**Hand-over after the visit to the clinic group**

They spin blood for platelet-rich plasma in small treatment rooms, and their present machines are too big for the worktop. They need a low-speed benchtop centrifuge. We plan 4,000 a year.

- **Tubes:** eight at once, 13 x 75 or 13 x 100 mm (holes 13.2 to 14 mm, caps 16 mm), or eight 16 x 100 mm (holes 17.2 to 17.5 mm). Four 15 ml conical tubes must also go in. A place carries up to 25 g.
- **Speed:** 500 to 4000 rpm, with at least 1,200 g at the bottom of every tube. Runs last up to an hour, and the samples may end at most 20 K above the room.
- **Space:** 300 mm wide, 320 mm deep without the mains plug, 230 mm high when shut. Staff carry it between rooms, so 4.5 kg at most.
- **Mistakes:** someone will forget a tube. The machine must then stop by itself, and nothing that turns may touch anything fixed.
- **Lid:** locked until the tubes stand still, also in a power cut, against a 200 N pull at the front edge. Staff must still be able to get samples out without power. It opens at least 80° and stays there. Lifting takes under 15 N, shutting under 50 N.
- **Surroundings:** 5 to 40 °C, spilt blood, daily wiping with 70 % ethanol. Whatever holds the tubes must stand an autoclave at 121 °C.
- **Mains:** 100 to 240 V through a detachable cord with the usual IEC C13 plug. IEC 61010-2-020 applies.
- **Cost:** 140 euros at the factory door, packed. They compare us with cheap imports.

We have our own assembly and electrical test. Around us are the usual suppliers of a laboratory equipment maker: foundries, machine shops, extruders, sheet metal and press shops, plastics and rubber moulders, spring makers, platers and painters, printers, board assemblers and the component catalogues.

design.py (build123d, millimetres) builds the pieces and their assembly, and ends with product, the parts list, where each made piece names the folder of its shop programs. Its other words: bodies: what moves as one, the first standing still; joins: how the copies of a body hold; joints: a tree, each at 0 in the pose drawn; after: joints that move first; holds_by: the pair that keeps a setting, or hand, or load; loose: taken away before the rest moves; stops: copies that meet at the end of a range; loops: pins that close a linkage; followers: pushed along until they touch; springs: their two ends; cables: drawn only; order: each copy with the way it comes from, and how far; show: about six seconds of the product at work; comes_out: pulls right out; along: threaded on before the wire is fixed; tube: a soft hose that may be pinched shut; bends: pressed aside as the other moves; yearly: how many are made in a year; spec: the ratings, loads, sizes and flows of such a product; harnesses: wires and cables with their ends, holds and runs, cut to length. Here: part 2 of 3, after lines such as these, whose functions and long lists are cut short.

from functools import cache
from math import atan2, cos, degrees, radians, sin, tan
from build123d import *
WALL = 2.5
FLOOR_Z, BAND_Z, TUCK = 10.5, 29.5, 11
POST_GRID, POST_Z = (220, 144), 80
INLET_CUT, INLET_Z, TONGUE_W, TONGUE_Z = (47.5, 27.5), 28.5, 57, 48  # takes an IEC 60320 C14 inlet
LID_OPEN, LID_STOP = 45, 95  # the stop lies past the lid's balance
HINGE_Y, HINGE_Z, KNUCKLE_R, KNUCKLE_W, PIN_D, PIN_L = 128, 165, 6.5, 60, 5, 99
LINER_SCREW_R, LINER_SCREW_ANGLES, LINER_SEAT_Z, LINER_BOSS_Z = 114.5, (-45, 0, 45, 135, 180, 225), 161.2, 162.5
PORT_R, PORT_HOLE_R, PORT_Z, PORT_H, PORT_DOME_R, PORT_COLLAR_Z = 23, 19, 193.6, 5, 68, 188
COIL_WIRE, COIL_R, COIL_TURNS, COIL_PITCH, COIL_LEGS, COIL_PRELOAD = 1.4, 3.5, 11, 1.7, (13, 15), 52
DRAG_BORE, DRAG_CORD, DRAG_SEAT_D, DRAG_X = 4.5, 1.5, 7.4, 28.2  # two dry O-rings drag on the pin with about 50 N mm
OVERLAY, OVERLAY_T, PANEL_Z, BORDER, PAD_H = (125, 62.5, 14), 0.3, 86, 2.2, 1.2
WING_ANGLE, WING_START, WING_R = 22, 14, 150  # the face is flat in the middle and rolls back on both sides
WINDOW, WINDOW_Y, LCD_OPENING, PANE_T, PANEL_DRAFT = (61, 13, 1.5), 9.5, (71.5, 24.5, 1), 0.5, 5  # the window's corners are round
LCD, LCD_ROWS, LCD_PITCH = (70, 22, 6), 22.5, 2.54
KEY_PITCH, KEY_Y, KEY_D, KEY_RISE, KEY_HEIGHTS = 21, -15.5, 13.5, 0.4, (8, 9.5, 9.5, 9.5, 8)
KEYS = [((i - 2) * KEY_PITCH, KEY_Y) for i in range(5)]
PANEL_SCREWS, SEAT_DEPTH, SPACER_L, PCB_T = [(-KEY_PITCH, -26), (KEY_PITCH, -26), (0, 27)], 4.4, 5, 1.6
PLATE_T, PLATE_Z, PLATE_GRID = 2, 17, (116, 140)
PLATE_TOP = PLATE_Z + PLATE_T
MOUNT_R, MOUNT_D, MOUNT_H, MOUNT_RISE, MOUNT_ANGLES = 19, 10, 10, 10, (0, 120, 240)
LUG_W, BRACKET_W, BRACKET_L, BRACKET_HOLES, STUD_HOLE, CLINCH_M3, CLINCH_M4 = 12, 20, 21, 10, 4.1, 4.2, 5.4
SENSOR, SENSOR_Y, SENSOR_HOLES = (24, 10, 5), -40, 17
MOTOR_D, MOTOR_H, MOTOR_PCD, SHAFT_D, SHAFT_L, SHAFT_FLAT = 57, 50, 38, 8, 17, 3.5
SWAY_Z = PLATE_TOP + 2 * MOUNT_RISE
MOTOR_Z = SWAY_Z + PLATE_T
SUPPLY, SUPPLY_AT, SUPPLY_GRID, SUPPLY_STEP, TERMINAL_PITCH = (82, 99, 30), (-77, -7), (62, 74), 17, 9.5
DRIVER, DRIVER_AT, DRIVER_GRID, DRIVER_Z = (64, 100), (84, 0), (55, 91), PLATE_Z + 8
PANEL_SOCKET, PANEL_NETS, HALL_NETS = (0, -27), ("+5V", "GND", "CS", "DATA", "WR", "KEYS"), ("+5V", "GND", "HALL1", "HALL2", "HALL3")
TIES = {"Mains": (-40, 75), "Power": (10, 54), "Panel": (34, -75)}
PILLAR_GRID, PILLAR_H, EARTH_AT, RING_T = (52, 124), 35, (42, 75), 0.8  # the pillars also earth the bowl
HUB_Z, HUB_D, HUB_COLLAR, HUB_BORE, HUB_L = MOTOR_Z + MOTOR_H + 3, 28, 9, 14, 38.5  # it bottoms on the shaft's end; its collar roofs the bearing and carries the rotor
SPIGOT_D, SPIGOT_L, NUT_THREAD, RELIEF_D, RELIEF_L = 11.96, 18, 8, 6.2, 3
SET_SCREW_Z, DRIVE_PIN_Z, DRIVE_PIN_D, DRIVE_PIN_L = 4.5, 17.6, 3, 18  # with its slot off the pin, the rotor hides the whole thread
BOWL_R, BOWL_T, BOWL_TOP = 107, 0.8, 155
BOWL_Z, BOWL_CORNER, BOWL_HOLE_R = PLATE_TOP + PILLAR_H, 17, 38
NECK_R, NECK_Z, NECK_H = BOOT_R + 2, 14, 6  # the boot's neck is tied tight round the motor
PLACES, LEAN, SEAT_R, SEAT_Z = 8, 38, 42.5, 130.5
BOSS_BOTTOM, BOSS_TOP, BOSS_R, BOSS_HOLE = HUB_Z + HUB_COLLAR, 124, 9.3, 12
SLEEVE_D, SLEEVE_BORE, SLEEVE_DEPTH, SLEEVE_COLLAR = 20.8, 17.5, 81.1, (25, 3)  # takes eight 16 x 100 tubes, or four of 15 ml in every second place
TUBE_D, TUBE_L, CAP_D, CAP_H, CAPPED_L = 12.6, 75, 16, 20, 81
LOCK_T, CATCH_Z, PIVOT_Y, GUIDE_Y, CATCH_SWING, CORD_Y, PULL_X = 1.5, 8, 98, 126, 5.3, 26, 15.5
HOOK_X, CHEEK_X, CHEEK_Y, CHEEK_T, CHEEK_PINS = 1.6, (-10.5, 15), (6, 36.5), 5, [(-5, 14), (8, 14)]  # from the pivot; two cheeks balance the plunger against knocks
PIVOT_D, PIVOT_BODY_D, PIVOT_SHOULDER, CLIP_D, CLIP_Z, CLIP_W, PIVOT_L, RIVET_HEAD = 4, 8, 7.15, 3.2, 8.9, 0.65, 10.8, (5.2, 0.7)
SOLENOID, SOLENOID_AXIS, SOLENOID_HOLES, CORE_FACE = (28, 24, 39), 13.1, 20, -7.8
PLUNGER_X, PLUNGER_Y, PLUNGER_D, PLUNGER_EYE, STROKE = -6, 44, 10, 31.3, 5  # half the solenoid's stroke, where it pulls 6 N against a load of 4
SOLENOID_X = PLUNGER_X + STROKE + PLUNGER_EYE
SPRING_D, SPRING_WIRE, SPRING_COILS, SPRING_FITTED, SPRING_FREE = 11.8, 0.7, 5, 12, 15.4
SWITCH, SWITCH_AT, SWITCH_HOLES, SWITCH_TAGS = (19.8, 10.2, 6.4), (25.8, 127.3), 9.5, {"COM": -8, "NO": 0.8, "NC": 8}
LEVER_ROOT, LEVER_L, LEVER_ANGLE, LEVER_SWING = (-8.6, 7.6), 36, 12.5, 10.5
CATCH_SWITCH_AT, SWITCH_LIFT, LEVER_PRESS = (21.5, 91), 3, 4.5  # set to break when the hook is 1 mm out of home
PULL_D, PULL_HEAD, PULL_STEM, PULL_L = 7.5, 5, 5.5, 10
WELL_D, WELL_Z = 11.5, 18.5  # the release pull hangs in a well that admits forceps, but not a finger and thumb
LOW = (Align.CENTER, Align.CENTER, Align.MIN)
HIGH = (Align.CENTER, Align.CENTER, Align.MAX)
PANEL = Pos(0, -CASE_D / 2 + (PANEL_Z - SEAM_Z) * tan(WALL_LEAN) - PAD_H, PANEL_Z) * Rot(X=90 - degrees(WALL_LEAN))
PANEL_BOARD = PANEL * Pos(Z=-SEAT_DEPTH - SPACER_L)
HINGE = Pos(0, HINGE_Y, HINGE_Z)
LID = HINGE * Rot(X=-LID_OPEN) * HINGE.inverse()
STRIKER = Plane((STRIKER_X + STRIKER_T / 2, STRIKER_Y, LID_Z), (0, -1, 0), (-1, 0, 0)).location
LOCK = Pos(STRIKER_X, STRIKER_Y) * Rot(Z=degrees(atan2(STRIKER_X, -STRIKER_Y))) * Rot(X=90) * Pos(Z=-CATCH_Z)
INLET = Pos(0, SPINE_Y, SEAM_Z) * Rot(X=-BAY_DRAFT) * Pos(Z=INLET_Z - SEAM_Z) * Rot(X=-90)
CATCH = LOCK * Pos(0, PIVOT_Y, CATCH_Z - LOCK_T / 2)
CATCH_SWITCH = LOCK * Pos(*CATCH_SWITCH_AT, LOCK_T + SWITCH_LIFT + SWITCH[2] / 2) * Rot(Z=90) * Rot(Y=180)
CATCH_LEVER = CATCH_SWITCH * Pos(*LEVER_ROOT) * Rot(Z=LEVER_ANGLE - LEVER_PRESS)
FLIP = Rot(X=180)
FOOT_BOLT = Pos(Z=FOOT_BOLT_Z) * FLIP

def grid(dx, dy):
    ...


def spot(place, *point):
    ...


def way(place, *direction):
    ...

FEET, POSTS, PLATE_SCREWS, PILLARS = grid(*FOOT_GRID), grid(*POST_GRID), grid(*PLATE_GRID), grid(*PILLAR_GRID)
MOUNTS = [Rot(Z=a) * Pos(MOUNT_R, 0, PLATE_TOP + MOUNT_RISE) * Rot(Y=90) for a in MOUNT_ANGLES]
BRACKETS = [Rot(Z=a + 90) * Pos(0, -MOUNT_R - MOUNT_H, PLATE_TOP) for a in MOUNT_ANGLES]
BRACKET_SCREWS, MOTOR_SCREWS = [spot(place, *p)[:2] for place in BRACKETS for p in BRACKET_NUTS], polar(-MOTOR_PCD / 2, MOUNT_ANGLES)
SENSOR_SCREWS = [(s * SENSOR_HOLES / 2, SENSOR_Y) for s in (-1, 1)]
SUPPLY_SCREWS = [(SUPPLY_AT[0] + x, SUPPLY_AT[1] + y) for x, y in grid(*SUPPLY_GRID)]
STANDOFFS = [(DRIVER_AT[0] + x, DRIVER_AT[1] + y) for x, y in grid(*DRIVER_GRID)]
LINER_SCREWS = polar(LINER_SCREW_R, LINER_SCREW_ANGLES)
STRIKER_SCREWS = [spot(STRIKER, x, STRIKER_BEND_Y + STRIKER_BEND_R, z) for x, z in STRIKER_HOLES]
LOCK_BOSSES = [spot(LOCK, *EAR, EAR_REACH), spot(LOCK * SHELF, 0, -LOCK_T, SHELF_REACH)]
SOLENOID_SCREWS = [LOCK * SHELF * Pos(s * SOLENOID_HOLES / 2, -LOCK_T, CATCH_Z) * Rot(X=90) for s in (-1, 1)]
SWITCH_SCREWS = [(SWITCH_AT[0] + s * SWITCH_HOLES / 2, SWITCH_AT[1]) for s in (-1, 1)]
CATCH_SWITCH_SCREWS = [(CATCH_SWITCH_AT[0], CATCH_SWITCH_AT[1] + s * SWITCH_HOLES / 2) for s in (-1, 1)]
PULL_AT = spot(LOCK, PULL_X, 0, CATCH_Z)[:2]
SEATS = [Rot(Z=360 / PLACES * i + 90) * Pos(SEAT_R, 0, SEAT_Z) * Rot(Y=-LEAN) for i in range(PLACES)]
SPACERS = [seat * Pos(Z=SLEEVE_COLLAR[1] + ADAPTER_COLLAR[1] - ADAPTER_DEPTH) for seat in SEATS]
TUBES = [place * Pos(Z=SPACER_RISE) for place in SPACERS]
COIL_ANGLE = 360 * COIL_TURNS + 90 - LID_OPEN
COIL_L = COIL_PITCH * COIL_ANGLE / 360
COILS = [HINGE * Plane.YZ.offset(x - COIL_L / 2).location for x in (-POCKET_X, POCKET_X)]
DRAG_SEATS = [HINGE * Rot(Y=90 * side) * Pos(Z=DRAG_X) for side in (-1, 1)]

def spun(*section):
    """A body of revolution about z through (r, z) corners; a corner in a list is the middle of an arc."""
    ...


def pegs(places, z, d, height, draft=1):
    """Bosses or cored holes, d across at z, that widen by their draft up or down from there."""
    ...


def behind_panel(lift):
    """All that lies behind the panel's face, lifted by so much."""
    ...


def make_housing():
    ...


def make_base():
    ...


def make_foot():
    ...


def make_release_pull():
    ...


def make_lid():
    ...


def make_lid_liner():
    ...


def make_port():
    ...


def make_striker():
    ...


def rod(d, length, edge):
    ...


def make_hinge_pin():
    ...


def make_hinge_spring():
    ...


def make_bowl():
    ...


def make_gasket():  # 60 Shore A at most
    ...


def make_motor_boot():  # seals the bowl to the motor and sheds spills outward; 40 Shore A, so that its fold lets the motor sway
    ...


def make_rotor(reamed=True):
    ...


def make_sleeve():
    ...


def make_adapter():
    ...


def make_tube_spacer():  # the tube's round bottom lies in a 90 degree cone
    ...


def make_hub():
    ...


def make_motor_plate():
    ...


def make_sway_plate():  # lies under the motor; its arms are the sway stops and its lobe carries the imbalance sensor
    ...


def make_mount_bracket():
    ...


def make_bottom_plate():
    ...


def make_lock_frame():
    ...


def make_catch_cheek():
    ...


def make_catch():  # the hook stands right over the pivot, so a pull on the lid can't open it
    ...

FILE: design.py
def make_catch_pivot(riveted=True):
    r, (head_d, head_h) = PIVOT_D / 2, RIVET_HEAD
    tail = head_h * (head_d / PIVOT_D) ** 2
    end = [(0, -head_h), (head_d / 2, -head_h), (head_d / 2, 0), (r, 0)] if riveted else [(0, -tail), (r, -tail)]
    return spun(*end, (r, LOCK_T), (PIVOT_BODY_D / 2, LOCK_T), (PIVOT_BODY_D / 2, PIVOT_SHOULDER), (r, PIVOT_SHOULDER), (r, CLIP_Z), (CLIP_D / 2, CLIP_Z),
                (CLIP_D / 2, CLIP_Z + CLIP_W), (r, CLIP_Z + CLIP_W), (r, PIVOT_L - 0.3), (r - 0.3, PIVOT_L), (0, PIVOT_L))


def make_catch_spring():
    return ring(SPRING_D, SPRING_D - 2 * SPRING_WIRE, SPRING_FITTED)  # the coils are drawn as a ring


def overlay_face(lift):
    """All that lies behind the overlay's back with its five embossed keys, lifted by so much."""
    with BuildPart() as face:
        for x, y in KEYS:
            run = max(abs(x) * cos(radians(WING_ANGLE)) + y * sin(radians(WING_ANGLE)) - WING_START, 0)
            tilt = Vector(cos(radians(WING_ANGLE)) * (1 if x > 0 else -1), sin(radians(WING_ANGLE))) * run / WING_R
            with Locations(Plane((x, y, lift - run**2 / 2 / WING_R), z_dir=tilt + (0, 0, 1))):
                add(pegs([(0, 0)], KEY_RISE, KEY_D - 1.5, -1.5, 60))
        add(behind_panel(lift))
    return face.part


def make_overlay():
    with BuildPart() as overlay:
        with BuildSketch():
            RectangleRounded(*OVERLAY)
            with Locations((0, WINDOW_Y)):
                RectangleRounded(*WINDOW, mode=Mode.SUBTRACT)
        extrude(amount=20, both=True)
        add(overlay_face(OVERLAY_T), mode=Mode.INTERSECT)
        add(overlay_face(0), mode=Mode.SUBTRACT)
    return overlay.part


def pane_outline():
    with BuildSketch() as outline:
        with Locations((0, WINDOW_Y)):
            RectangleRounded(*LCD_OPENING)
    return outline.sketch


def make_display_window():
    with BuildPart() as pane:
        extrude(pane_outline(), 20, both=True)
        add(behind_panel(0), mode=Mode.INTERSECT)
        add(behind_panel(-PANE_T), mode=Mode.SUBTRACT)
    return pane.part


def make_panel_board():
    with BuildPart() as board:
        with BuildSketch():
            Polygon((-48, -32), (48, -32), (48, -8), (39, 1), (39, 24), (32, 31), (-32, 31), (-39, 24), (-39, 1), (-48, -8), align=None)
            with Locations(*PANEL_SCREWS):
                Circle(1.6, mode=Mode.SUBTRACT)
        extrude(amount=PCB_T)
    return board.part


def make_driver_board():
    with BuildPart() as board:
        with BuildSketch():
            Rectangle(*DRIVER)
            with Locations(*grid(*DRIVER_GRID)):
                Circle(1.6, mode=Mode.SUBTRACT)
        extrude(amount=PCB_T)
    return board.part


# Bought parts have their outer sizes and mountings; insides, vents, splits, serrations and sealing rings are left out


def ring(outside, bore, height):
    return spun((bore / 2, 0), (outside / 2, 0), (outside / 2, height), (bore / 2, height))


def pan_screw(d, length, head_d, head_h, pointed=False):
    tip, tip_r = (0.8 * d, 0.1 * d) if pointed else (0.12 * d, 0.38 * d)
    with BuildPart() as screw:
        add(spun((0, -length), (tip_r, -length), (d / 2, tip - length), (d / 2, 0), (head_d / 2, 0), (head_d / 2, head_h / 2), (head_d / 3, head_h), (0, head_h)))
        with Locations(Pos(Z=head_h), Pos(Z=head_h) * Rot(Z=90)):
            Box(d, d / 5, head_h, mode=Mode.SUBTRACT)
    return screw.part


def hexagon(flats, height, z=0):
    with BuildPart() as prism:
        with BuildSketch(Plane.XY.offset(z)):
            RegularPolygon(flats / 2, 6, major_radius=False)
        extrude(amount=height)
    return prism.part


def make_flange_nut():
    with BuildPart() as body:
        add(hexagon(7, 4.6))
        Cylinder(5, 0.8, align=LOW)
        Hole(2)
    return body.part


def lock_nut(d, flats, hex_h, height):
    with BuildPart() as body:
        add([hexagon(flats, hex_h), pegs([(0, 0)], height, 0.8 * flats, hex_h - height, 20)])
        Hole(d / 2)
    return body.part


def clinch_nut(d, shank, body, height):
    return spun((d / 2, -0.9), (shank / 2, -0.9), (shank / 2, 0), (body / 2, 0), (body / 2, height), (d / 2, height))


def make_rotor_nut():  # turned by hand; the rotor runs anticlockwise, so starting tightens it; its knurl is drawn plain
    return spun((NUT_THREAD / 2, 0), (8, 0), (8, 2), (14.4, 2), (15, 2.6), (15, 7.4), (14.4, 8), (NUT_THREAD / 2, 8))


def make_foot_bolt():
    return hexagon(7, 2.8) + Pos(Z=-12) * rod(4, 13, 0.45)


def make_panel_screw():
    return spun((0, 0), (3.36, 0), (1.5, -1.86), (1.5, -10), (0, -10)) - hexagon(2, -1.5)


def make_button_screw():
    return spun((0, -8), (1.55, -8), (2, -7.5), (2, 0), (3.8, 0), (3.8, 0.3), [2.9, 1.4], (1.55, 2.2), (0, 2.2)) - hexagon(2.5, -1.3, 2.2)


def make_set_screw():
    return Pos(Z=-10) * rod(4, 10, 0.45) - hexagon(2, -2)


def make_clip():
    with BuildPart() as clip:
        add(ring(7, CLIP_D, 0.6))
        Box(4, 2.7, 2, align=(Align.MIN, Align.CENTER, Align.CENTER), mode=Mode.SUBTRACT)
    return clip.part


def make_pillar():
    with BuildPart() as pillar:
        add(Rot(Z=30) * hexagon(7, PILLAR_H))
        with Locations((0, 0, 0), (0, 0, PILLAR_H)):
            Cylinder(2, 20, mode=Mode.SUBTRACT)
    return pillar.part


def spring_pin(length):
    with BuildPart() as pin:
        add(rod(3, length, 0.3))
        Hole(0.9)
        Box(0.4, 3, length, align=(Align.CENTER, Align.MIN, Align.MIN), mode=Mode.SUBTRACT)
    return pin.part


def make_mount():
    return spun((0, -10), (2, -10), (2, 0), (MOUNT_D / 2, 0), (MOUNT_D / 2, MOUNT_H), (2, MOUNT_H), (2, MOUNT_H + 10), (0, MOUNT_H + 10))


def make_motor():
    with BuildPart() as motor:
        add([rod(MOTOR_D, MOTOR_H, 1), rod(25, MOTOR_H + 2, 0.3)])
        with Locations((0, 0, 8)):
            Cylinder(SHAFT_D / 2 + 0.03, MOTOR_H, align=LOW, mode=Mode.SUBTRACT)
        with Locations(*MOTOR_SCREWS):
            Cylinder(2, 7, align=LOW, mode=Mode.SUBTRACT)
    return motor.part


def make_motor_shaft():
    with BuildPart() as shaft:
        add(Pos(Z=8) * rod(SHAFT_D - 0.02, MOTOR_H + SHAFT_L - 8, 0.4))
        with Locations((SHAFT_FLAT, 0, MOTOR_H + 4)):  # the flat ends under a full round, so the hub can't lift off
            Box(2, SHAFT_D, 7, align=(Align.MIN, Align.CENTER, Align.MIN), mode=Mode.SUBTRACT)
    return shaft.part


def make_boot_tie():
    r = NECK_R - 0.2
    with BuildPart() as tie:
        add(ring(2 * r + 2.4, 2 * r, 3.6))
        with Locations((0, r + 3, 0)):
            Box(6, 4.5, 5, align=LOW)
    return tie.part


def make_sensor():
    with BuildPart() as sensor:
        Box(*SENSOR, align=LOW)
        with GridLocations(SENSOR_HOLES, 1, 2, 1):
            Hole(1.6)
    return sensor.part


TERMINALS = [(SUPPLY[0] / 2 - 3 - TERMINAL_PITCH * (i + 0.5), (SUPPLY[1] - SUPPLY_STEP) / 2, 17) for i in range(5)]


def make_supply():
    with BuildPart() as supply:
        Box(*SUPPLY, align=LOW)
        with Locations((0, SUPPLY[1] / 2, 6)):
            Box(SUPPLY[0], 2 * SUPPLY_STEP, SUPPLY[2], align=LOW, mode=Mode.SUBTRACT)
        with Locations(*TERMINALS):
            Box(TERMINAL_PITCH - 1.5, 13, 11, align=HIGH)
        with GridLocations(*SUPPLY_GRID, 2, 2):
            Cylinder(1.5, 2, align=LOW, mode=Mode.SUBTRACT)
    return supply.part


INLET_TABS, ROCKER_X = {"L": (-17, 0), "N": (-7, 0), "PE": (12, 0)}, -14


def make_inlet():
    width, height = INLET_CUT
    with BuildPart() as inlet:
        with BuildSketch():
            RectangleRounded(width + 4, height + 3.5, 2)
        extrude(amount=3)
        with BuildSketch():
            RectangleRounded(width - 0.4, height - 0.4, 2.3)
        extrude(amount=-24)
        with BuildSketch(Plane.YZ):  # snaps
            Polygon((height / 2 - 0.5, -2.1), (height / 2 - 0.5, -9), (height / 2 + 0.8, -2.1), align=None)
            mirror(about=Plane.YZ)
        extrude(amount=4, both=True)
        with Locations((13.5, 0, 3)):
            Box(16.6, 24.6, 16.5, align=HIGH, mode=Mode.SUBTRACT)
            with Locations((2, -7, -1.5), (2, 7, -1.5), (-2, 0, -0.5)):  # C14 pins
                Box(4, 2, 17, align=HIGH)
        with Locations((ROCKER_X, 0, 3)):
            Box(13, 19.2, 9, align=HIGH, mode=Mode.SUBTRACT)
        with Locations((-1, 0, 3)):  # fuse drawer
            Box(8, 24, 1)
        with Locations(*[(*tab, -24) for tab in INLET_TABS.values()]):
            Box(0.8, 4.8, 8, align=HIGH)
    return inlet.part


def make_rocker():
    with BuildPart() as rocker:
        with BuildSketch(Plane.YZ):
            Polygon((-8.8, 3.2), (-8.2, -3), (8.2, -3), (8.8, 3.2), (0, 1.8), align=None)
        extrude(amount=6.3, both=True)
    return rocker.part


def make_solenoid():
    with BuildPart() as solenoid:
        with Locations((0, SOLENOID_AXIS)):
            Box(*SOLENOID, align=(Align.CENTER, Align.MAX, Align.CENTER))
        Hole(1.6)
        with Locations((0, 0, CORE_FACE)):
            Cylinder(PLUNGER_D / 2 + 0.1, SOLENOID[2], align=LOW, mode=Mode.SUBTRACT)
        with Locations(Pos(Y=SOLENOID_AXIS) * Rot(X=-90)), GridLocations(1, SOLENOID_HOLES, 1, 2):
            Hole(1.5, 2.6)
    return solenoid.part


def make_plunger():
    r, collar, end, tail = PLUNGER_D / 2, SOLENOID[2] / 2 + SPRING_FITTED - STROKE, PLUNGER_EYE + 4.2, -SOLENOID[2] / 2 - 11
    with BuildPart() as plunger:
        add(spun((0, tail), (1.5, tail), (1.5, CORE_FACE), (r, CORE_FACE), (r, collar), (r + 1.6, collar), (r + 1.6, collar + 0.6), (r, collar + 0.6), (r, end), (0, end)))
        with Locations((0, 0, end)):
            Box(3, PLUNGER_D, 8, align=HIGH, mode=Mode.SUBTRACT)
        with Locations(Pos(Z=PLUNGER_EYE) * Rot(Y=90)):
            Hole(1.5)
    return plunger.part


def make_lid_switch():
    with BuildPart() as switch:
        with Locations((0, -2.9)):
            Box(*SWITCH, align=(Align.CENTER, Align.MIN, Align.CENTER))
            with Locations(*[(x, 0) for x in SWITCH_TAGS.values()]):
                Box(0.5, 6.4, 3.2, align=(Align.CENTER, Align.MAX, Align.CENTER))
        with GridLocations(SWITCH_HOLES, 1, 2, 1):
            Hole(2.35 / 2)
    return switch.part


def make_switch_lever():
    with BuildPart() as lever:
        Box(LEVER_L, 0.3, 3.6, align=(Align.MIN, Align.CENTER, Align.CENTER))
    return lever.part


def make_key_switch():
    with BuildPart() as switch:
        Box(6, 6, 3.5, align=LOW)
        with Locations((0, 0, 3.5)):
            Hole(1.8, 1.05)
    return switch.part


def make_key_button(height):
    return Pos(Z=2.7) * rod(3.5, height - 2.7, 0.2)


def make_lcd():
    with BuildPart() as lcd:
        Box(*LCD, align=LOW)
        with GridLocations(LCD_PITCH, LCD_ROWS, 11, 2):
            Box(0.6, 0.8, LCD[2] - 1, align=LOW)
    return lcd.part


def make_tube():
    r, s = TUBE_D / 2, sin(radians(45))
    return spun((0, 0), [r * s, r - r * s], (r, r), (r, TUBE_L), (r - 1, TUBE_L), (r - 1, r), [(r - 1) * s, r - (r - 1) * s], (0, 1))


def make_stopper():
    r, top = TUBE_D / 2, CAPPED_L - 0.3
    return spun((0, TUBE_L - 6), (r - 1, TUBE_L - 6), (r - 1, TUBE_L), (r + 0.3, TUBE_L), (r + 0.3, top), (3, top), (2.3, top - 3), (0, top - 3))


def make_cap():
    r, bore, foot = CAP_D / 2, TUBE_D / 2 + 0.3, CAPPED_L - CAP_H
    return spun((bore, foot), (r, foot), (r - 0.3, CAPPED_L - 0.4), (r - 0.7, CAPPED_L), (bore, CAPPED_L))


def copies(name, count):
    return [f"{name}-{i + 1}" for i in range(count)]


def put(names, direction=(0, 0, 1), travel=30):
    return {"put": [names] if isinstance(names, str) else names, "from": direction, "travel": travel}


UP, DOWN, OUT, FRONT = (0, 0, 1), (0, 0, -1), way(LOCK, 0, 0, 1), way(PANEL, 0, 0, 1)
IN, LEFT, BEHIND, UNDER_LID = way(LOCK, 0, 0, -1), way(LOCK, -1, 0, 0), way(PANEL, 0, 0, -1), way(LID, 0, 0, -1)
PLUNGER = LOCK * Pos(SOLENOID_X, PLUNGER_Y, CATCH_Z) * Rot(Y=-90)
LID_SWITCH = LOCK * Pos(*SWITCH_AT, LOCK_T + SWITCH[2] / 2) * Rot(Y=180)
LEVER = LID_SWITCH * Pos(*LEVER_ROOT) * Rot(Z=LEVER_ANGLE)
ROCKER = INLET * Pos(ROCKER_X, 0, 2) * Rot(X=-9)
KEY_NAMES = {"menu key": "Outer {}-1", "up key": "Middle {}-1", "down key": "Middle {}-2", "start key": "Middle {}-3", "open key": "Outer {}-2"}

if __name__ == "__main__":
    screw_22x6, screw_30x8, screw_29x9 = pan_screw(2.2, 6.5, 4.2, 1.8, True), pan_screw(3, 8, 5.3, 2), pan_screw(2.9, 9.5, 5.5, 2.4, True)
    screw_35x13, m2x12, m2x16 = pan_screw(3.5, 13, 6.6, 2.9, True), pan_screw(2, 12, 4, 1.6), pan_screw(2, 16, 4, 1.6)
    m3x4, m3x5, m3x6, m3x8 = [pan_screw(3, length, 5.6, 2.4) for length in (4, 5, 6, 8)]
    m4x8, m4x10, m3_clinch, m4_clinch = pan_screw(4, 8, 8, 3.1), pan_screw(4, 10, 8, 3.1), clinch_nut(3, CLINCH_M3, 6.3, 1.5), clinch_nut(4, CLINCH_M4, 7.9, 2)
    m2_nut, m4_nut, m3_washer, m4_washer, spacer = lock_nut(2, 4, 1.6, 2.2), make_flange_nut(), ring(7, 3.2, 0.5), ring(9, 4.3, 0.8), ring(6, 3, SPACER_L)
    m3_lock, m4_lock, button_screw, pivot, clip = ring(6.2, 3.1, 0.8), ring(7.6, 4.1, 0.9), make_button_screw(), make_catch_pivot(), make_clip()
    foot, mount, bracket, pillar, standoff, coil = make_foot(), make_mount(), make_mount_bracket(), make_pillar(), ring(4.2, 3, 8), make_hinge_spring()
    sleeve, adapter, tube, stopper, cap, key = make_sleeve(), make_adapter(), make_tube(), make_stopper(), make_cap(), make_key_switch()
    assembly = Compound(children=[
        Location() * make_base(),  # Base-1
        Location() * make_housing(),  # Housing-1
        *[Pos(*p, POST_Z - WALL) * FLIP * screw_35x13 for p in POSTS],  # Case screw
        *[Pos(*p) * foot for p in FEET],  # Foot
        *[Pos(*p) * FOOT_BOLT * make_foot_bolt() for p in FEET],  # Foot bolt
        *[Pos(*p, FLOOR_Z + WALL) * m4_washer for p in FEET],  # Foot washer
        *[Pos(*p, FLOOR_Z + WALL + 0.8) * lock_nut(4, 7, 3.2, 5) for p in FEET],  # Foot nut
        Pos(*PULL_AT, WELL_Z - PULL_HEAD) * make_release_pull(),  # Release pull-1
        INLET * make_inlet(),  # Inlet-1
        ROCKER * make_rocker(),  # Rocker-1
        Pos(Z=PLATE_Z) * make_bottom_plate(),  # Bottom plate-1
        *[Pos(*p, PLATE_Z - WALL) * FLIP * m4x10 for p in PLATE_SCREWS],  # Plate screw
        *[Pos(*p, PLATE_TOP) * m4_clinch for p in PLATE_SCREWS],  # Plate nut
        Pos(*EARTH_AT, PLATE_Z) * rod(4, 10, 0.1),  # Earth stud-1
        Pos(*EARTH_AT, PLATE_TOP + RING_T) * m4_nut,  # Earth nut-1
        Pos(*SUPPLY_AT, PLATE_TOP) * make_supply(),  # Power supply-1
        *[Pos(*p, PLATE_Z - 0.4) * ring(6, 3.2, 0.4) for p in SUPPLY_SCREWS],  # Supply washer
        *[Pos(*p, PLATE_Z - 0.4) * FLIP * m3x4 for p in SUPPLY_SCREWS],  # Supply screw
        *[Pos(*p, PLATE_Z) * standoff for p in STANDOFFS],  # Standoff
        Pos(*DRIVER_AT, DRIVER_Z) * make_driver_board(),  # Driver board-1
        *[Pos(*p, DRIVER_Z + PCB_T) * m3x6 for p in STANDOFFS],  # Board screw
        *[place * bracket for place in BRACKETS],  # Mount bracket
        *[Pos(*p, PLATE_Z - 0.8) * m3_lock for p in BRACKET_SCREWS],  # Bracket washer
        *[Pos(*p, PLATE_Z - 0.8) * FLIP * m3x8 for p in BRACKET_SCREWS],  # Bracket screw
        *[Pos(*p, PLATE_TOP + PLATE_T) * m3_clinch for p in BRACKET_SCREWS],  # Bracket nut
        *[place * mount for place in MOUNTS],  # Rubber mount
        *[place * Pos(Z=MOUNT_H + PLATE_T) * m4_nut for place in MOUNTS],  # Mount nut
        *[place * Pos(Z=-PLATE_T) * FLIP * m4_clinch for place in MOUNTS],  # Lug nut
        Pos(Z=SWAY_Z) * FLIP * make_motor_plate(),  # Motor plate-1
        Pos(Z=SWAY_Z) * make_sway_plate(),  # Sway plate-1
        Pos(0, SENSOR_Y, MOTOR_Z) * make_sensor(),  # Imbalance sensor-1
        *[Pos(*p, MOTOR_Z + SENSOR[2]) * m3_lock for p in SENSOR_SCREWS],  # Sensor washer
        *[Pos(*p, MOTOR_Z + SENSOR[2] + 0.8) * m3x8 for p in SENSOR_SCREWS],  # Sensor screw
        *[Pos(*p, SWAY_Z - PLATE_T - 0.9) * m4_lock for p in MOTOR_SCREWS],  # Motor washer
        *[Pos(*p, SWAY_Z - PLATE_T - 0.9) * FLIP * m4x10 for p in MOTOR_SCREWS],  # Motor screw
        Pos(Z=MOTOR_Z) * make_motor(),  # Motor-1
        Pos(Z=MOTOR_Z) * make_motor_shaft(),  # Motor shaft-1
        Pos(Z=HUB_Z) * make_hub(),  # Hub-1
        Pos(SHAFT_FLAT + 10, 0, HUB_Z + SET_SCREW_Z) * Rot(Y=90) * make_set_screw(),  # Set screw-1
        Pos(0, DRIVE_PIN_L / 2, HUB_Z + DRIVE_PIN_Z) * Rot(X=90) * spring_pin(DRIVE_PIN_L),  # Drive pin-1
        Location() * make_rotor(),  # Rotor-1
        Pos(Z=BOSS_TOP) * ring(16, 8.2, 1),  # Rotor washer-1
        Pos(Z=BOSS_TOP + 1) * make_rotor_nut(),  # Rotor nut-1
        *[seat * sleeve for seat in SEATS],  # Sleeve
        *[seat * Pos(Z=SLEEVE_COLLAR[1]) * adapter for seat in SEATS],  # Adapter
        *[place * make_tube_spacer() for place in SPACERS],  # Tube spacer
        *[place * tube for place in TUBES],  # Tube
        *[place * stopper for place in TUBES],  # Stopper
        *[place * cap for place in TUBES],  # Cap
        *[Pos(*p, PLATE_TOP) * pillar for p in PILLARS],  # Pillar
        *[Pos(*p, PLATE_Z - 0.9) * m4_lock for p in PILLARS],  # Pillar washer
        *[Pos(*p, PLATE_Z - 0.9) * FLIP * button_screw for p in PILLARS],  # Pillar screw

        Pos(Z=BOWL_Z) * make_bowl(),  # Bowl-1
        *[Pos(*p, BOWL_Z + BOWL_T) * m4x8 for p in PILLARS],  # Bowl screw
        Pos(Z=BOWL_Z) * make_motor_boot(),  # Motor boot-1
        Pos(Z=BOWL_Z + NECK_Z + 1) * make_boot_tie(),  # Boot clamp-1
        Location() * make_gasket(),  # Gasket-1
        PANEL * make_overlay(),  # Overlay-1
        PANEL * make_display_window(),  # Display window-1
        PANEL_BOARD * Pos(Z=-PCB_T) * make_panel_board(),  # Panel board-1
        PANEL_BOARD * Pos(0, WINDOW_Y) * make_lcd(),  # LCD-1
        *[PANEL_BOARD * Pos(*p) * key for p in KEYS[::4]],  # Outer switch
        *[PANEL_BOARD * Pos(*p) * make_key_button(KEY_HEIGHTS[0]) for p in KEYS[::4]],  # Outer button
        *[PANEL_BOARD * Pos(*p) * key for p in KEYS[1:4]],  # Middle switch
        *[PANEL_BOARD * Pos(*p) * make_key_button(KEY_HEIGHTS[1]) for p in KEYS[1:4]],  # Middle button
        *[PANEL * Pos(*p, -0.04) * make_panel_screw() for p in PANEL_SCREWS],  # Panel screw
        *[PANEL_BOARD * Pos(*p) * spacer for p in PANEL_SCREWS],  # Panel spacer
        LOCK * make_lock_frame(),  # Lock frame-1
        *[Pos(x, y, z - LOCK_T) * FLIP * screw_29x9 for x, y, z in LOCK_BOSSES],  # Lock screw
        *[LOCK * Pos(0, y) * pivot for y in (PIVOT_Y, GUIDE_Y)],  # Catch pivot
        CATCH * make_catch(),  # Catch-1
        *[CATCH * Pos(Z=z) * make_catch_cheek() for z in (-CHEEK_T, LOCK_T)],  # Catch cheek
        *[CATCH * Pos(*p, (LOCK_T - PLUNGER_D) / 2) * spring_pin(PLUNGER_D) for p in CHEEK_PINS],  # Cheek pin
        *[LOCK * Pos(0, y, CLIP_Z) * Rot(Z=180) * clip for y in (PIVOT_Y, GUIDE_Y)],  # Catch clip
        PLUNGER * make_solenoid(),  # Solenoid-1
        PLUNGER * Pos(Z=STROKE) * make_plunger(),  # Plunger-1
        PLUNGER * Pos(Z=SOLENOID[2] / 2) * make_catch_spring(),  # Catch spring-1
        LOCK * Pos(PLUNGER_X, PLUNGER_Y, CATCH_Z - PLUNGER_D / 2) * spring_pin(PLUNGER_D),  # Plunger pin-1
        *[place * m3_washer for place in SOLENOID_SCREWS],  # Slot washer
        *[place * Pos(Z=0.5) * m3_lock for place in SOLENOID_SCREWS],  # Solenoid washer
        *[place * Pos(Z=1.3) * m3x5 for place in SOLENOID_SCREWS],  # Solenoid screw
        LID_SWITCH * make_lid_switch(),  # Lid switch-1
        LEVER * make_switch_lever(),  # Switch lever-1
        *[LOCK * Pos(*p) * FLIP * m2x12 for p in SWITCH_SCREWS],  # Switch screw
        *[LOCK * Pos(*p, LOCK_T + SWITCH[2]) * m2_nut for p in SWITCH_SCREWS],  # Switch nut
        CATCH_SWITCH * make_lid_switch(),  # Catch switch-1
        CATCH_LEVER * make_switch_lever(),  # Catch switch lever-1
        *[LOCK * Pos(*p, LOCK_T) * ring(5, 2.2, SWITCH_LIFT) for p in CATCH_SWITCH_SCREWS],  # Catch switch spacer
        *[LOCK * Pos(*p) * FLIP * m2x16 for p in CATCH_SWITCH_SCREWS],  # Catch switch screw
        *[LOCK * Pos(*p, LOCK_T + SWITCH_LIFT + SWITCH[2]) * m2_nut for p in CATCH_SWITCH_SCREWS],  # Catch switch nut
        LID * make_lid(),  # Lid-1
        LID * make_lid_liner(),  # Lid liner-1
        *[LID * Pos(*p, LINER_SEAT_Z) * FLIP * screw_22x6 for p in LINER_SCREWS],  # Liner screw
        LID * Pos(Z=PORT_Z) * make_port(),  # Port-1
        LID * STRIKER * make_striker(),  # Striker-1
        *[LID * Pos(*p) * FLIP * screw_30x8 for p in STRIKER_SCREWS],  # Striker screw
        HINGE * Pos(-PIN_L / 2) * Rot(Y=90) * make_hinge_pin(),  # Hinge pin-1
        *[place * coil for place in COILS],  # Hinge spring
        *[seat * Pos(Z=DRAG_CORD / 2) * Torus((DRAG_BORE + DRAG_CORD) / 2, DRAG_CORD / 2) for seat in DRAG_SEATS],  # Friction ring
    ])

MADE = {
    "Housing": ("ABS V0", "white plastic"), "Base": ("ABS V0", "#36424b plastic"), "Lid": ("ABS", "white plastic"), "Lid liner": ("ABS", "#bdbdbd plastic"),
    "Port": ("PC", "clear"), "Striker": ("stainless steel 420", "stainless steel"), "Hinge pin": ("stainless steel 303", "stainless steel"),
    "Hinge spring": ("stainless spring steel 301", "stainless steel"), "Gasket": ("rubber EPDM", "black rubber"), "Bowl": ("steel DC01", "#9a9a9a paint"),
    "Motor boot": ("silicone", "black rubber"), "Rotor": ("PA6-GF30", "black plastic"), "Sleeve": ("PP medical", "black plastic"),
    "Adapter": ("PP medical", "#3c3e3e plastic"), "Hub": ("stainless steel 303", "stainless steel"), "Foot": ("rubber NR", "black rubber"),
    "Motor plate": ("galvanised steel DX51D", "zinc steel"), "Mount bracket": ("galvanised steel DX51D", "zinc steel"), "Bottom plate": ("galvanised steel DX51D", "zinc steel"),
    "Lock frame": ("galvanised steel DX51D", "zinc steel"), "Catch": ("steel C45", "zinc steel"), "Catch pivot": ("stainless steel 304", "stainless steel"),
    "Catch spring": ("spring steel", "steel"), "Release pull": ("TPE", "#3f9b4b plastic"), "Overlay": ("PET", "#bf3b3b plastic"),
    "Display window": ("PET", "clear"), "Panel board": ("FR4", "green"), "Driver board": ("FR4", "green"),
    "Sway plate": ("galvanised steel DX51D", "zinc steel"), "Catch cheek": ("mild steel S235", "zinc steel"), "Tube spacer": ("PP medical", "#3c3e3e plastic"),
}
TRAITS = {"Catch pivot": {"set": True}, "Overlay": {"flexible": True}, "Display window": {"flexible": True}}
STANDARD = {
    "TAPPING 3.5x13": ["Case screw"], "TAPPING 2.9x9.5": ["Lock screw"], "TAPPING 2.2x6.5": ["Liner screw"], "ISO4017 M4x12": ["Foot bolt"],
    "ISO7045 M4x10": ["Plate screw", "Motor screw"], "ISO7045 M3x8": ["Bracket screw", "Sensor screw"], "ISO7045 M3x6": ["Board screw"], "ISO7045 M3x5": ["Solenoid screw"],
    "ISO7045 M3x4": ["Supply screw"],  # the supply lets a screw enter 2 mm at most
    "ISO7045 M2x12": ["Switch screw"], "ISO7045 M2x16": ["Catch switch screw"], "ISO7380 M4x8": ["Pillar screw"], "ISO10642 M3x10": ["Panel screw"], "ISO4026 M4x10": ["Set screw"],
    "ISO10511 M2": ["Switch nut", "Catch switch nut"], "ISO10511 M4": ["Foot nut"], "ISO7089 M4": ["Foot washer"], "ISO7089 M3": ["Slot washer"], "ORING 4.5x1.5": ["Friction ring"],
    "DIN6799 3.2": ["Catch clip"], "STANDOFF M3x8": ["Standoff"], "STUD M4x10": ["Earth stud"], "CLINCH M4": ["Plate nut", "Lug nut"], "CLINCH M3": ["Bracket nut"],
}


def unit(name, material, finish, grams, **more):
    return {"bought": name, "material": material, "finish": finish, "grams": grams, **more}


def thread(d, start, end, male=False):
    return {"male": male, "d": d, "pitch": {3: 0.5, 4: 0.7, 8: 1.25}[d], "from": start, "to": end}


MOTOR_UNIT = "brushless motor 57 x 50 with Hall sensors and sealed bearings, 24 V 40 W, 4000 rpm, shaft 8 mm"
INLET_UNIT = "IEC C14 inlet with 2 A fuse and two-pole switch, linked inside, 250 V, snap-in, 4 N"
SOLENOID_UNIT = "pull solenoid 24 V 12 W without spring, frame 39 x 28 x 24, 6 N at 5 mm"
SWITCH_UNIT = "subminiature microswitch with 36 mm lever, 20 x 10, 5 A, solder, 0.2 N"
KEY_UNIT = "tactile switch 6 x 6 x {}, 1.6 N"
BOUGHT = {
    "Motor": unit(MOTOR_UNIT, "aluminium and copper", "black paint", 520, threads=[thread(4, (*p, 0), (*p, 7)) for p in MOTOR_SCREWS]),
    "Motor shaft": unit(MOTOR_UNIT, "steel", "steel", 23),
    "Power supply": unit("enclosed power supply 100-240 V to 24 V 50 W, 2.2 A, 99 x 82 x 30", "aluminium", "aluminium", 230,
                         threads=[thread(3, (*p, 0), (*p, 2)) for p in grid(*SUPPLY_GRID)]),
    "Inlet": unit(INLET_UNIT, "pa6", "black plastic", 27), "Rocker": unit(INLET_UNIT, "pc", "red plastic", 1.5),
    "Rubber mount": unit("rubber buffer mount 10 x 10 M4, two studs 10 mm, 40 Shore A: 23 N/mm pressing, 4 N/mm in shear", "rubber and steel", "black rubber", 3.7,
                         threads=[thread(4, (0, 0, 0), (0, 0, -10), True), thread(4, (0, 0, MOUNT_H), (0, 0, MOUNT_H + 10), True)]),
    "Pillar": unit("hexagon standoff M4 x 35, female-female, 7 across flats, brass", "brass", "brass", 11,
                   threads=[thread(4, (0, 0, 0), (0, 0, 10)), thread(4, (0, 0, PILLAR_H), (0, 0, PILLAR_H - 10))]),
    "Solenoid": unit(SOLENOID_UNIT, "steel and copper", "zinc steel", 95,
                     threads=[thread(3, (0, SOLENOID_AXIS, z), (0, SOLENOID_AXIS - 1.6, z)) for z in (-SOLENOID_HOLES / 2, SOLENOID_HOLES / 2)]),
    "Plunger": unit(SOLENOID_UNIT, "nickel-plated steel", "steel", 27),
    **dict.fromkeys(["Lid switch", "Catch switch"], unit(SWITCH_UNIT, "pbt", "black plastic", 1.6)),
    **dict.fromkeys(["Switch lever", "Catch switch lever"], unit(SWITCH_UNIT, "stainless steel", "steel", 0.3)),
    "Catch switch spacer": unit("round spacer 5 x 2.2 x 3, brass", "brass", "brass", 0.4),
    "Boot clamp": unit("nylon cable tie 3.6 wide, closed and cut off", "pa6", "black plastic", 1, flexible=True),
    "Imbalance sensor": unit("MEMS accelerometer, analogue, range 5 x gravity, 5 V, potted 24 x 10 x 5, with leads", "pbt", "black plastic", 2.5),
    "Rotor nut": unit("low knurled thumb nut M8, 30 x 8, black-oxide stainless", "stainless steel", "blackened steel", 33, threads=[thread(NUT_THREAD, (0, 0, 0), (0, 0, 8))]),
    "Rotor washer": unit("stainless disc spring 16 x 8.2 x 0.9, 930 N", "stainless steel", "stainless steel", 1),  # drawn pressed
    "Striker screw": unit("blunt thread-forming pan head screw for plastics 3 x 8", "steel", "zinc steel", 0.6, threads=[{**thread(3, (0, 0, 0), (0, 0, -8), True), "pitch": -1.34}]),
    "LCD": unit("segment LCD glass, 8 digits, negative, with LED backlight, 70 x 22, 5 V", "glass", "black plastic", 14),
    "Outer switch": unit(KEY_UNIT.format(KEY_HEIGHTS[0]), "pa6", "black plastic", 0.25), "Outer button": unit(KEY_UNIT.format(KEY_HEIGHTS[0]), "pom", "black plastic", 0.1),
    "Middle switch": unit(KEY_UNIT.format(KEY_HEIGHTS[1]), "pa6", "black plastic", 0.25), "Middle button": unit(KEY_UNIT.format(KEY_HEIGHTS[1]), "pom", "black plastic", 0.1),
    "Panel spacer": unit("solder-on threaded spacer M3 x 5", "brass", "tin", 0.7, threads=[thread(3, (0, 0, SPACER_L), (0, 0, 0))]),
    **dict.fromkeys(["Mount nut", "Earth nut"],
                    unit("serrated flange nut M4, class 8, zinc plated", "steel", "zinc steel", 1.5, threads=[thread(4, (0, 0, 0), (0, 0, 4.6))])),
    **dict.fromkeys(["Motor washer", "Pillar washer"], unit("spring lock washer M4, DIN 127 B, 4.1 x 7.6 x 0.9", "steel", "zinc steel", 0.2)),
    **dict.fromkeys(["Solenoid washer", "Bracket washer", "Sensor washer"], unit("spring lock washer M3, DIN 127 B, 3.1 x 6.2 x 0.8", "steel", "zinc steel", 0.1)),
    "Supply washer": unit("toothed lock washer M3, DIN 6798 A, 3.2 x 6 x 0.4", "steel", "zinc steel", 0.05),
    "Bowl screw": unit("self-sealing pan head screw M4 x 8", "stainless steel", "stainless steel", 1.7, threads=[thread(4, (0, 0, 0), (0, 0, -8), True)]),
    "Drive pin": unit("slotted spring pin ISO 8752 3 x 18, heavy duty, stainless", "stainless steel", "stainless steel", 0.6, flexible=True),
    **dict.fromkeys(["Plunger pin", "Cheek pin"], unit("slotted spring pin ISO 8752 3 x 10, heavy duty, 6.32 kN", "spring steel", "steel", 0.3, flexible=True)),
    "Tube": unit("blood collection tube 13 x 75", "PET", "clear", 3.5, prop=True),
    "Stopper": unit("blood collection tube 13 x 75", "rubber", "black rubber", 1.4, prop=True),
    "Cap": unit("blood collection tube 13 x 75", "HDPE", "#a8343a plastic", 1, prop=True),
}


def socket(reference):
    return {"board": "Driver board-1", "ref": reference}


def wire_ends(on, by, out, pins, **more):
    middle = [sum(values) / len(pins) for values in zip(*pins.values())]
    return {"on": on, "by": by, "at": middle, "out": out, "pins": pins, **more}


def motor_lead(angle):
    place = Rot(Z=angle) * Pos(MOTOR_D / 2, 0, MOTOR_Z + 7)
    return {"on": "Motor-1", "by": "lead", "at": place.position, "out": way(place, 1, 0, 0), "row": way(place, 0, 1, 0), "pitch": 1.6}


def plate_tie(name, bundle):  # threaded through the plate's slots before the plate goes into the base
    return {"tie": "Bottom plate-1", "at": (*TIES[name], PLATE_TOP + bundle / 2), "along": (1, 0, 0)}


def switch_tag(switch, tag, out=DOWN):
    place = {"Lid": LID_SWITCH, "Catch": CATCH_SWITCH}[switch]
    return {"on": f"{switch} switch-1", "by": "solder", "at": spot(place, SWITCH_TAGS[tag], -9.3), "out": out, "after": "Catch switch nut-1"}


TABS = {name: spot(INLET, *tab, -26) for name, tab in INLET_TABS.items()}
SCREWS = {name: spot(Pos(*SUPPLY_AT, PLATE_TOP), *place) for name, place in zip(("+V", "-V", "PE", "N", "L"), TERMINALS)}
HARNESSES = [
    {"name": "Mains", "after": "Plate screw-1",
     "ends": {"inlet": wire_ends("Inlet-1", "spade 4.8", (0, -1, 0), {name: TABS[name] for name in ("L", "N")}),
              "earth tab": wire_ends("Inlet-1", "spade 4.8", (0, -1, 0), {"PE": TABS["PE"]}),
              "supply": wire_ends("Power supply-1", "fork", (0, 1, 0), {name: SCREWS[name] for name in ("L", "N", "PE")}, row=UP),
              "stud": {"on": "Earth stud-1", "by": "ring M4", "at": (*EARTH_AT, PLATE_TOP), "out": (-0.8, 0.6, 0), "row": UP}},
     "holds": {"tie": plate_tie("Mains", 5.6)},
     "runs": [["inlet", 44, "tie"], ["earth tab", 72, "tie"], ["tie", 54, "supply"], ["earth tab", 35, "stud"]],
     "wires": [["L", "inlet.L", "supply.L", "0.75 mm2 brown 600 V", 0.6], ["N", "inlet.N", "supply.N", "0.75 mm2 blue 600 V", 0.6],
               ["PE", "earth tab.PE", "stud.1", "0.75 mm2 green-yellow"], ["PE", "earth tab.PE", "supply.PE", "0.75 mm2 green-yellow"]]},
    {"name": "Power", "after": "Board screw-1",
     "ends": {"supply": wire_ends("Power supply-1", "fork", (0, 1, 0), {name: SCREWS[name] for name in ("+V", "-V")}, row=UP), "board": socket("J1")},
     "holds": {"tie": plate_tie("Power", 3.2)},
     "runs": [{"via": ["supply", 70, "tie", 72, "board"], "cover": "twisted"}],
     "wires": [["VIN", "supply.+V", "board.1", "AWG22 red", 2], ["GND", "supply.-V", "board.2", "AWG22 black", 2]]},
    {"name": "Motor", "after": "Board screw-1", "ends": {"motor": motor_lead(55), "board": socket("J2")}, "runs": [["motor", 60, "board"]],
     "wires": [[net, f"motor.{i}", f"board.{i}", f"AWG22 {colour}", 1.7] for i, (net, colour) in enumerate(zip("UVW", ("yellow", "white", "blue")), 1)]},
    {"name": "Hall sensors", "after": "Board screw-1", "ends": {"motor": motor_lead(-55), "board": socket("J3")}, "runs": [["motor", 60, "board"]],
     "wires": [[net, f"motor.{i}", f"board.{i}", f"AWG26 {colour}", 0.02] for i, (net, colour) in enumerate(zip(HALL_NETS, ("red", "black", "yellow", "white", "blue")), 1)]},
    {"name": "Imbalance", "after": "Board screw-1",
     "ends": {"sensor": {"on": "Imbalance sensor-1", "by": "lead", "at": (SENSOR[0] / 2, SENSOR_Y, MOTOR_Z + 3), "out": (1, 0, 0), "row": (0, 1, 0), "pitch": 1.6}, "board": socket("J6")},
     "runs": [["sensor", 60, "board"]],
     "wires": [[net, f"sensor.{i}", f"board.{i}", f"AWG28 {colour}", 0.01] for i, (net, colour) in enumerate((("+5V", "red"), ("GND", "black"), ("SHAKE", "white")), 1)]},
    # The motor's current passes both switches: the striker closes the first, and the catch breaks the second unless it is home
    {"name": "Switch link", "after": "Catch switch nut-1", "ends": {"lid": switch_tag("Lid", "NO"), "catch": switch_tag("Catch", "COM", UP)}, "runs": [["lid", 20, "catch"]],
     "wires": [["SHUT", "lid.1", "catch.1", "AWG22 white", 1.7]]},
    {"name": "Lock", "after": "Case screw-1",
     "ends": {"lid": switch_tag("Lid", "COM"), "catch": switch_tag("Catch", "NC"),
              "coil": wire_ends("Solenoid-1", "lead", IN, {str(i): spot(PLUNGER, -SOLENOID[0] / 2, -9, 12.5 + 2 * i) for i in (1, 2)}), "board": socket("J4")},
     "holds": {"tape": {"by": "tape", "on": "Lock frame-1", "at": spot(LOCK, 42, 69, LOCK_T + 1.8), "along": way(LOCK, 0.8, -0.6, 0), "after": "Catch switch nut-1"}},
     "runs": [["lid", 55, "tape"], ["catch", 20, "tape"], {"via": ["tape", 65, spot(LOCK, 57, 58, -6), "board"], "cover": "twisted"}, ["coil", 80, "board"]],
     "wires": [["+24V", "lid.1", "board.2", "AWG22 red", 1.7], ["DRIVE", "catch.1", "board.1", "AWG22 orange", 1.7],
               ["COIL", "coil.1", "board.4", "AWG24 blue", 0.5], ["+24V", "coil.2", "board.3", "AWG24 red", 0.5]]},
    {"name": "Panel", "after": "Case screw-1", "ends": {"panel": {"board": "Panel board-1", "ref": "J1"}, "board": socket("J5")},
     "holds": {"tie": plate_tie("Panel", 3)},
     "runs": [{"via": ["panel", 80, "tie", 70, "board"], "cover": "ties"}],
     "wires": [[net, f"panel.{i}", f"board.{i}", f"AWG26 {colour}", 0.03] for i, (net, colour) in enumerate(zip(PANEL_NETS, ("red", "black", "yellow", "white", "blue", "grey")), 1)]},
]


def act(name, joint, start, end, grip, at, by, curve, hold="Base-1"):
    return {"act": name, "joint": joint, "from": start, "to": end, "grip": grip, "at": at, "hold": hold, "by": by, "curve": curve, "source": "worked"}


SAMPLES = [[f"{name}-{i + 1}" for name in ("Tube", "Stopper", "Cap")] for i in range(PLACES)]
SHUT, WIDE, LIFT_OUT, NUT_OFF, KEY_TRAVEL = -LID_OPEN, LID_STOP - LID_OPEN, 85, 2200, 0.25
LOADED = {"adapter": 0, "tube": 0}
HINGE_PARTS = [*copies("Hinge spring", 2), *[[copy, "Hinge pin-1"] for copy in copies("Friction ring", 2)]]
KEY_FEEL = [[0, 2], [0.15, 4.5], [0.2, 4.2], [KEY_TRAVEL, 5]]  # switch and overlay together

product = {
    "name": "Benchtop centrifuge, 8 places, 4000 rpm",
    "yearly": 4000,
    "pieces": {
        **{name: {"folder": name.lower().replace(" ", "_"), "material": material, "finish": finish, **TRAITS.get(name, {})} for name, (material, finish) in MADE.items()},
        **{name: {"bought": size} for size, names in STANDARD.items() for name in names},
        **BOUGHT,
    },
    "bodies": {
        "case": ["Base-1"],
        "lid": ["Lid-1", "Lid liner-1", "Port-1", "Striker-1", "Hinge pin-1", *copies("Liner screw", 6), *copies("Striker screw", 2)],
        "rotor": ["Motor shaft-1", "Hub-1", "Set screw-1", "Drive pin-1", "Rotor-1", "Rotor washer-1", *copies("Sleeve", PLACES), *copies("Adapter", PLACES)[1:],
                  *copies("Tube spacer", PLACES)[1:], *sum(SAMPLES[1:], [])],
        "nut": ["Rotor nut-1"], "adapter": ["Adapter-1", "Tube spacer-1"], "tube": SAMPLES[0], "catch": ["Catch-1", *copies("Catch cheek", 2), *copies("Cheek pin", 2)],
        "plunger": ["Plunger-1", "Plunger pin-1", "Catch spring-1"],  # only one end of the spring goes with the plunger
        "switch lever": ["Switch lever-1"], "catch switch lever": ["Catch switch lever-1"], "rocker": ["Rocker-1"],
        **{name: [copy.format("button")] for name, copy in KEY_NAMES.items()},
    },
    "joins": [
        ["Port-1", "Lid-1", "snap"], ["Inlet-1", "Base-1", "snap"], ["Hinge pin-1", "Lid-1", "press"], ["Drive pin-1", "Hub-1", "press"],
        ["Plunger pin-1", "Plunger-1", "press"], *[[copy, "Lock frame-1", "stake"] for copy in copies("Catch pivot", 2)],
        ["Release pull-1", "Base-1", "snap"],  # it has no joint here, but forceps pull it out to draw the cord by 7 mm
        ["Set screw-1", "Hub-1", "glue"],  # thread locker that a key can undo
        ["Gasket-1", "Bowl-1", "press"], ["Motor boot-1", "Motor-1", "press"],  # stretched on by hand
        ["Boot clamp-1", "Motor boot-1", "clamp"],
        *[[pin, copy, "press"] for pin in copies("Cheek pin", 2) for copy in ["Catch-1", *copies("Catch cheek", 2)]],
        *[[*pair, "overmould"] for pair in zip(copies("Foot", 4), copies("Foot bolt", 4))],
        ["Overlay-1", "Housing-1", "glue"], ["Display window-1", "Overlay-1", "glue"],  # the overlay's adhesive back
        *[[copy, "Bottom plate-1", "press"] for copy in ["Earth stud-1", *copies("Standoff", 4), *copies("Plate nut", 4)]],  # self-clinching: the sheet flows into a groove
        *[[copy, "Motor plate-1", "press"] for copy in copies("Lug nut", 3)], *[[copy, f"Mount bracket-{i // 2 + 1}", "press"] for i, copy in enumerate(copies("Bracket nut", 6))],
        *[[copy.format("switch"), "Panel board-1", "solder"] for copy in ["LCD-1", *KEY_NAMES.values(), *copies("Panel spacer", 3)]],
        *[[copy, "Rotor-1", "rests"] for copy in copies("Sleeve", PLACES)],
        *[[*pair, "rests"] for pair in zip(copies("Adapter", PLACES), copies("Sleeve", PLACES))][1:],
        *[[*pair, "rests"] for pair in zip(copies("Tube spacer", PLACES), copies("Adapter", PLACES))],
        *[[*pair, "rests"] for pair in zip(copies("Tube", PLACES), copies("Tube spacer", PLACES))][1:],
    ],
    "joints": [
        # The catch must move first only for opening: the closing striker pushes it aside
        {"name": "lid", "type": "hinge", "on": "case", "moves": "lid", "at": HINGE.position, "axis": (-1, 0, 0), "range": [SHUT, WIDE], "after": {**LOADED, "catch": CATCH_SWING},
         "holds_by": ["Friction ring-1", "Hinge pin-1"]},
        {"name": "rotor", "type": "hinge", "on": "case", "moves": "rotor", "at": (0, 0, MOTOR_Z + MOTOR_H), "axis": UP, "after": LOADED},
        {"name": "nut", "type": "screw", "on": "rotor", "moves": "nut", "at": (0, 0, BOSS_TOP), "axis": UP, "pitch": 1.25, "range": [0, NUT_OFF], "comes_out": True, "after": {"lid": WIDE}},
        # Every tube, adapter and sleeve lifts out like these two, and so does the rotor once its nut is off
        *[{"name": name, "type": "slide", "on": holder, "moves": name, "at": SEATS[0].position, "axis": way(SEATS[0], *UP), "range": [0, LIFT_OUT], "loose": True}
          for name, holder in (("adapter", "rotor"), ("tube", "adapter"))],
        {"name": "catch", "type": "hinge", "on": "case", "moves": "catch", "at": spot(LOCK, 0, PIVOT_Y, CATCH_Z), "axis": OUT, "range": [0, CATCH_SWING]},
        {"name": "plunger", "type": "slide", "on": "case", "moves": "plunger", "at": PLUNGER.position, "axis": way(PLUNGER, *DOWN), "range": [0, STROKE]},
        {"name": "switch lever", "type": "hinge", "on": "case", "moves": "switch lever", "at": LEVER.position, "axis": OUT, "range": [0, LEVER_SWING]},
        {"name": "catch switch lever", "type": "hinge", "on": "case", "moves": "catch switch lever", "at": CATCH_LEVER.position, "axis": OUT, "range": [0, LEVER_SWING - LEVER_PRESS]},
        {"name": "rocker", "type": "hinge", "on": "case", "moves": "rocker", "at": ROCKER.position, "axis": (1, 0, 0), "range": [0, 18]},
        *[{"name": name, "type": "slide", "on": "case", "moves": name, "at": spot(PANEL, *p), "axis": BEHIND, "range": [0, KEY_TRAVEL]} for name, p in zip(KEY_NAMES, KEYS)],
    ],
    "stops": [{"joint": "lid", "at": WIDE, "between": ["Lid-1", "Housing-1"]},
              {"joint": "lid", "at": SHUT, "between": ["Lid liner-1", "Gasket-1"]},  # a soft stop: a hand can press the front up to 2.5 mm further
              {"joint": "catch", "at": 0, "between": ["Catch-1", "Catch pivot-2"]}, {"joint": "plunger", "at": STROKE, "between": ["Plunger-1", "Solenoid-1"]}],
    "bends": [["Gasket-1", "Lid liner-1"]],
    "loops": [{"type": "slot", "between": ["catch", "plunger"], "at": spot(LOCK, PLUNGER_X, PLUNGER_Y, CATCH_Z), "axis": OUT, "along": UP}],
    "followers": [{"joint": "switch lever", "between": ["Switch lever-1", "Striker-1"], "toward": -1},
                  {"joint": "catch switch lever", "between": ["Catch switch lever-1", "Catch-1"], "toward": -1}],
    "springs": [
        {"copy": "Catch spring-1", "from": ["plunger", spot(PLUNGER, 0, 0, SOLENOID[2] / 2 + SPRING_FITTED)], "to": ["case", spot(PLUNGER, 0, 0, SOLENOID[2] / 2)]},
        *[{"copy": copy, "from": ["case", spot(place, COIL_R, -COIL_LEGS[0], 0)], "to": ["lid", spot(place * Rot(Z=COIL_ANGLE), COIL_R, COIL_LEGS[1], COIL_L)]}
          for copy, place in zip(copies("Hinge spring", 2), COILS)],
    ],
    "cables": [{"d": 1, "finish": "white nylon", "through": [["catch", spot(LOCK, PLUNGER_X + 1, CORD_Y, CATCH_Z), way(LOCK, 1, -0.3, 0)], ["case", (*PULL_AT, WELL_Z + 4), DOWN]]}],  # emergency release
    "harnesses": HARNESSES,
    "order": [
        {"put": ["Base-1"]},
        *[step for i in range(1, 5) for step in (
            {"group": f"foot {i}", "steps": [{"put": [f"Foot bolt-{i}"]}, put(f"Foot-{i}", DOWN)]}, put(f"@foot {i}", DOWN))],
        put(copies("Foot washer", 4), UP, 90), put(copies("Foot nut", 4), UP, 90),
        put(["Inlet-1", "Rocker-1"], (0, 1, 0), 40),
        {"group": "drive", "steps": [
            {"put": ["Motor plate-1"]}, *[{"put": [copy], "path": [way(place, 0, 0, -4), (0, 0, -20)]} for copy, place in zip(copies("Lug nut", 3), MOUNTS)],
            put("Sway plate-1"), put(["Motor-1", "Motor shaft-1"]), put(copies("Motor washer", 3), DOWN), put(copies("Motor screw", 3), DOWN),
            put("Imbalance sensor-1", UP, 80), put(copies("Sensor washer", 2), UP, 80), put(copies("Sensor screw", 2), UP, 80),
            *[step for i, place in enumerate(MOUNTS, 1) for step in (
                {"group": f"bracket {i}", "steps": [{"put": [f"Mount bracket-{i}"]}, put([f"Bracket nut-{2 * i - 1}", f"Bracket nut-{2 * i}"])]},
                put(f"Rubber mount-{i}", way(place, *UP)), put(f"@bracket {i}", way(place, *UP)), {"put": [f"Mount nut-{i}"], "path": [way(place, 0, 0, 9), way(place, 0, 25, 0)]})],
            {"group": "hub", "steps": [{"put": ["Hub-1"]}, put("Drive pin-1", (0, 1, 0))]}, put("@hub"), put("Set screw-1", (1, 0, 0), 50)]},
        {"group": "chassis", "steps": [
            {"put": ["Bottom plate-1"]}, put(["Earth stud-1", *copies("Standoff", 4)], DOWN), put(copies("Plate nut", 4)),
            put(copies("Pillar", 4)), put(copies("Pillar washer", 4), DOWN), put(copies("Pillar screw", 4), DOWN),
            put("@drive", UP, 60), put(copies("Bracket washer", 6), DOWN), put(copies("Bracket screw", 6), DOWN),
            put("Power supply-1", UP, 120), put(copies("Supply washer", 4), DOWN), put(copies("Supply screw", 4), DOWN),
            put("Driver board-1", UP, 120), put(copies("Board screw", 4), UP, 120)]},
        put("@chassis", UP, 90), put(copies("Plate screw", 4), DOWN), put("Earth nut-1", UP, 120),
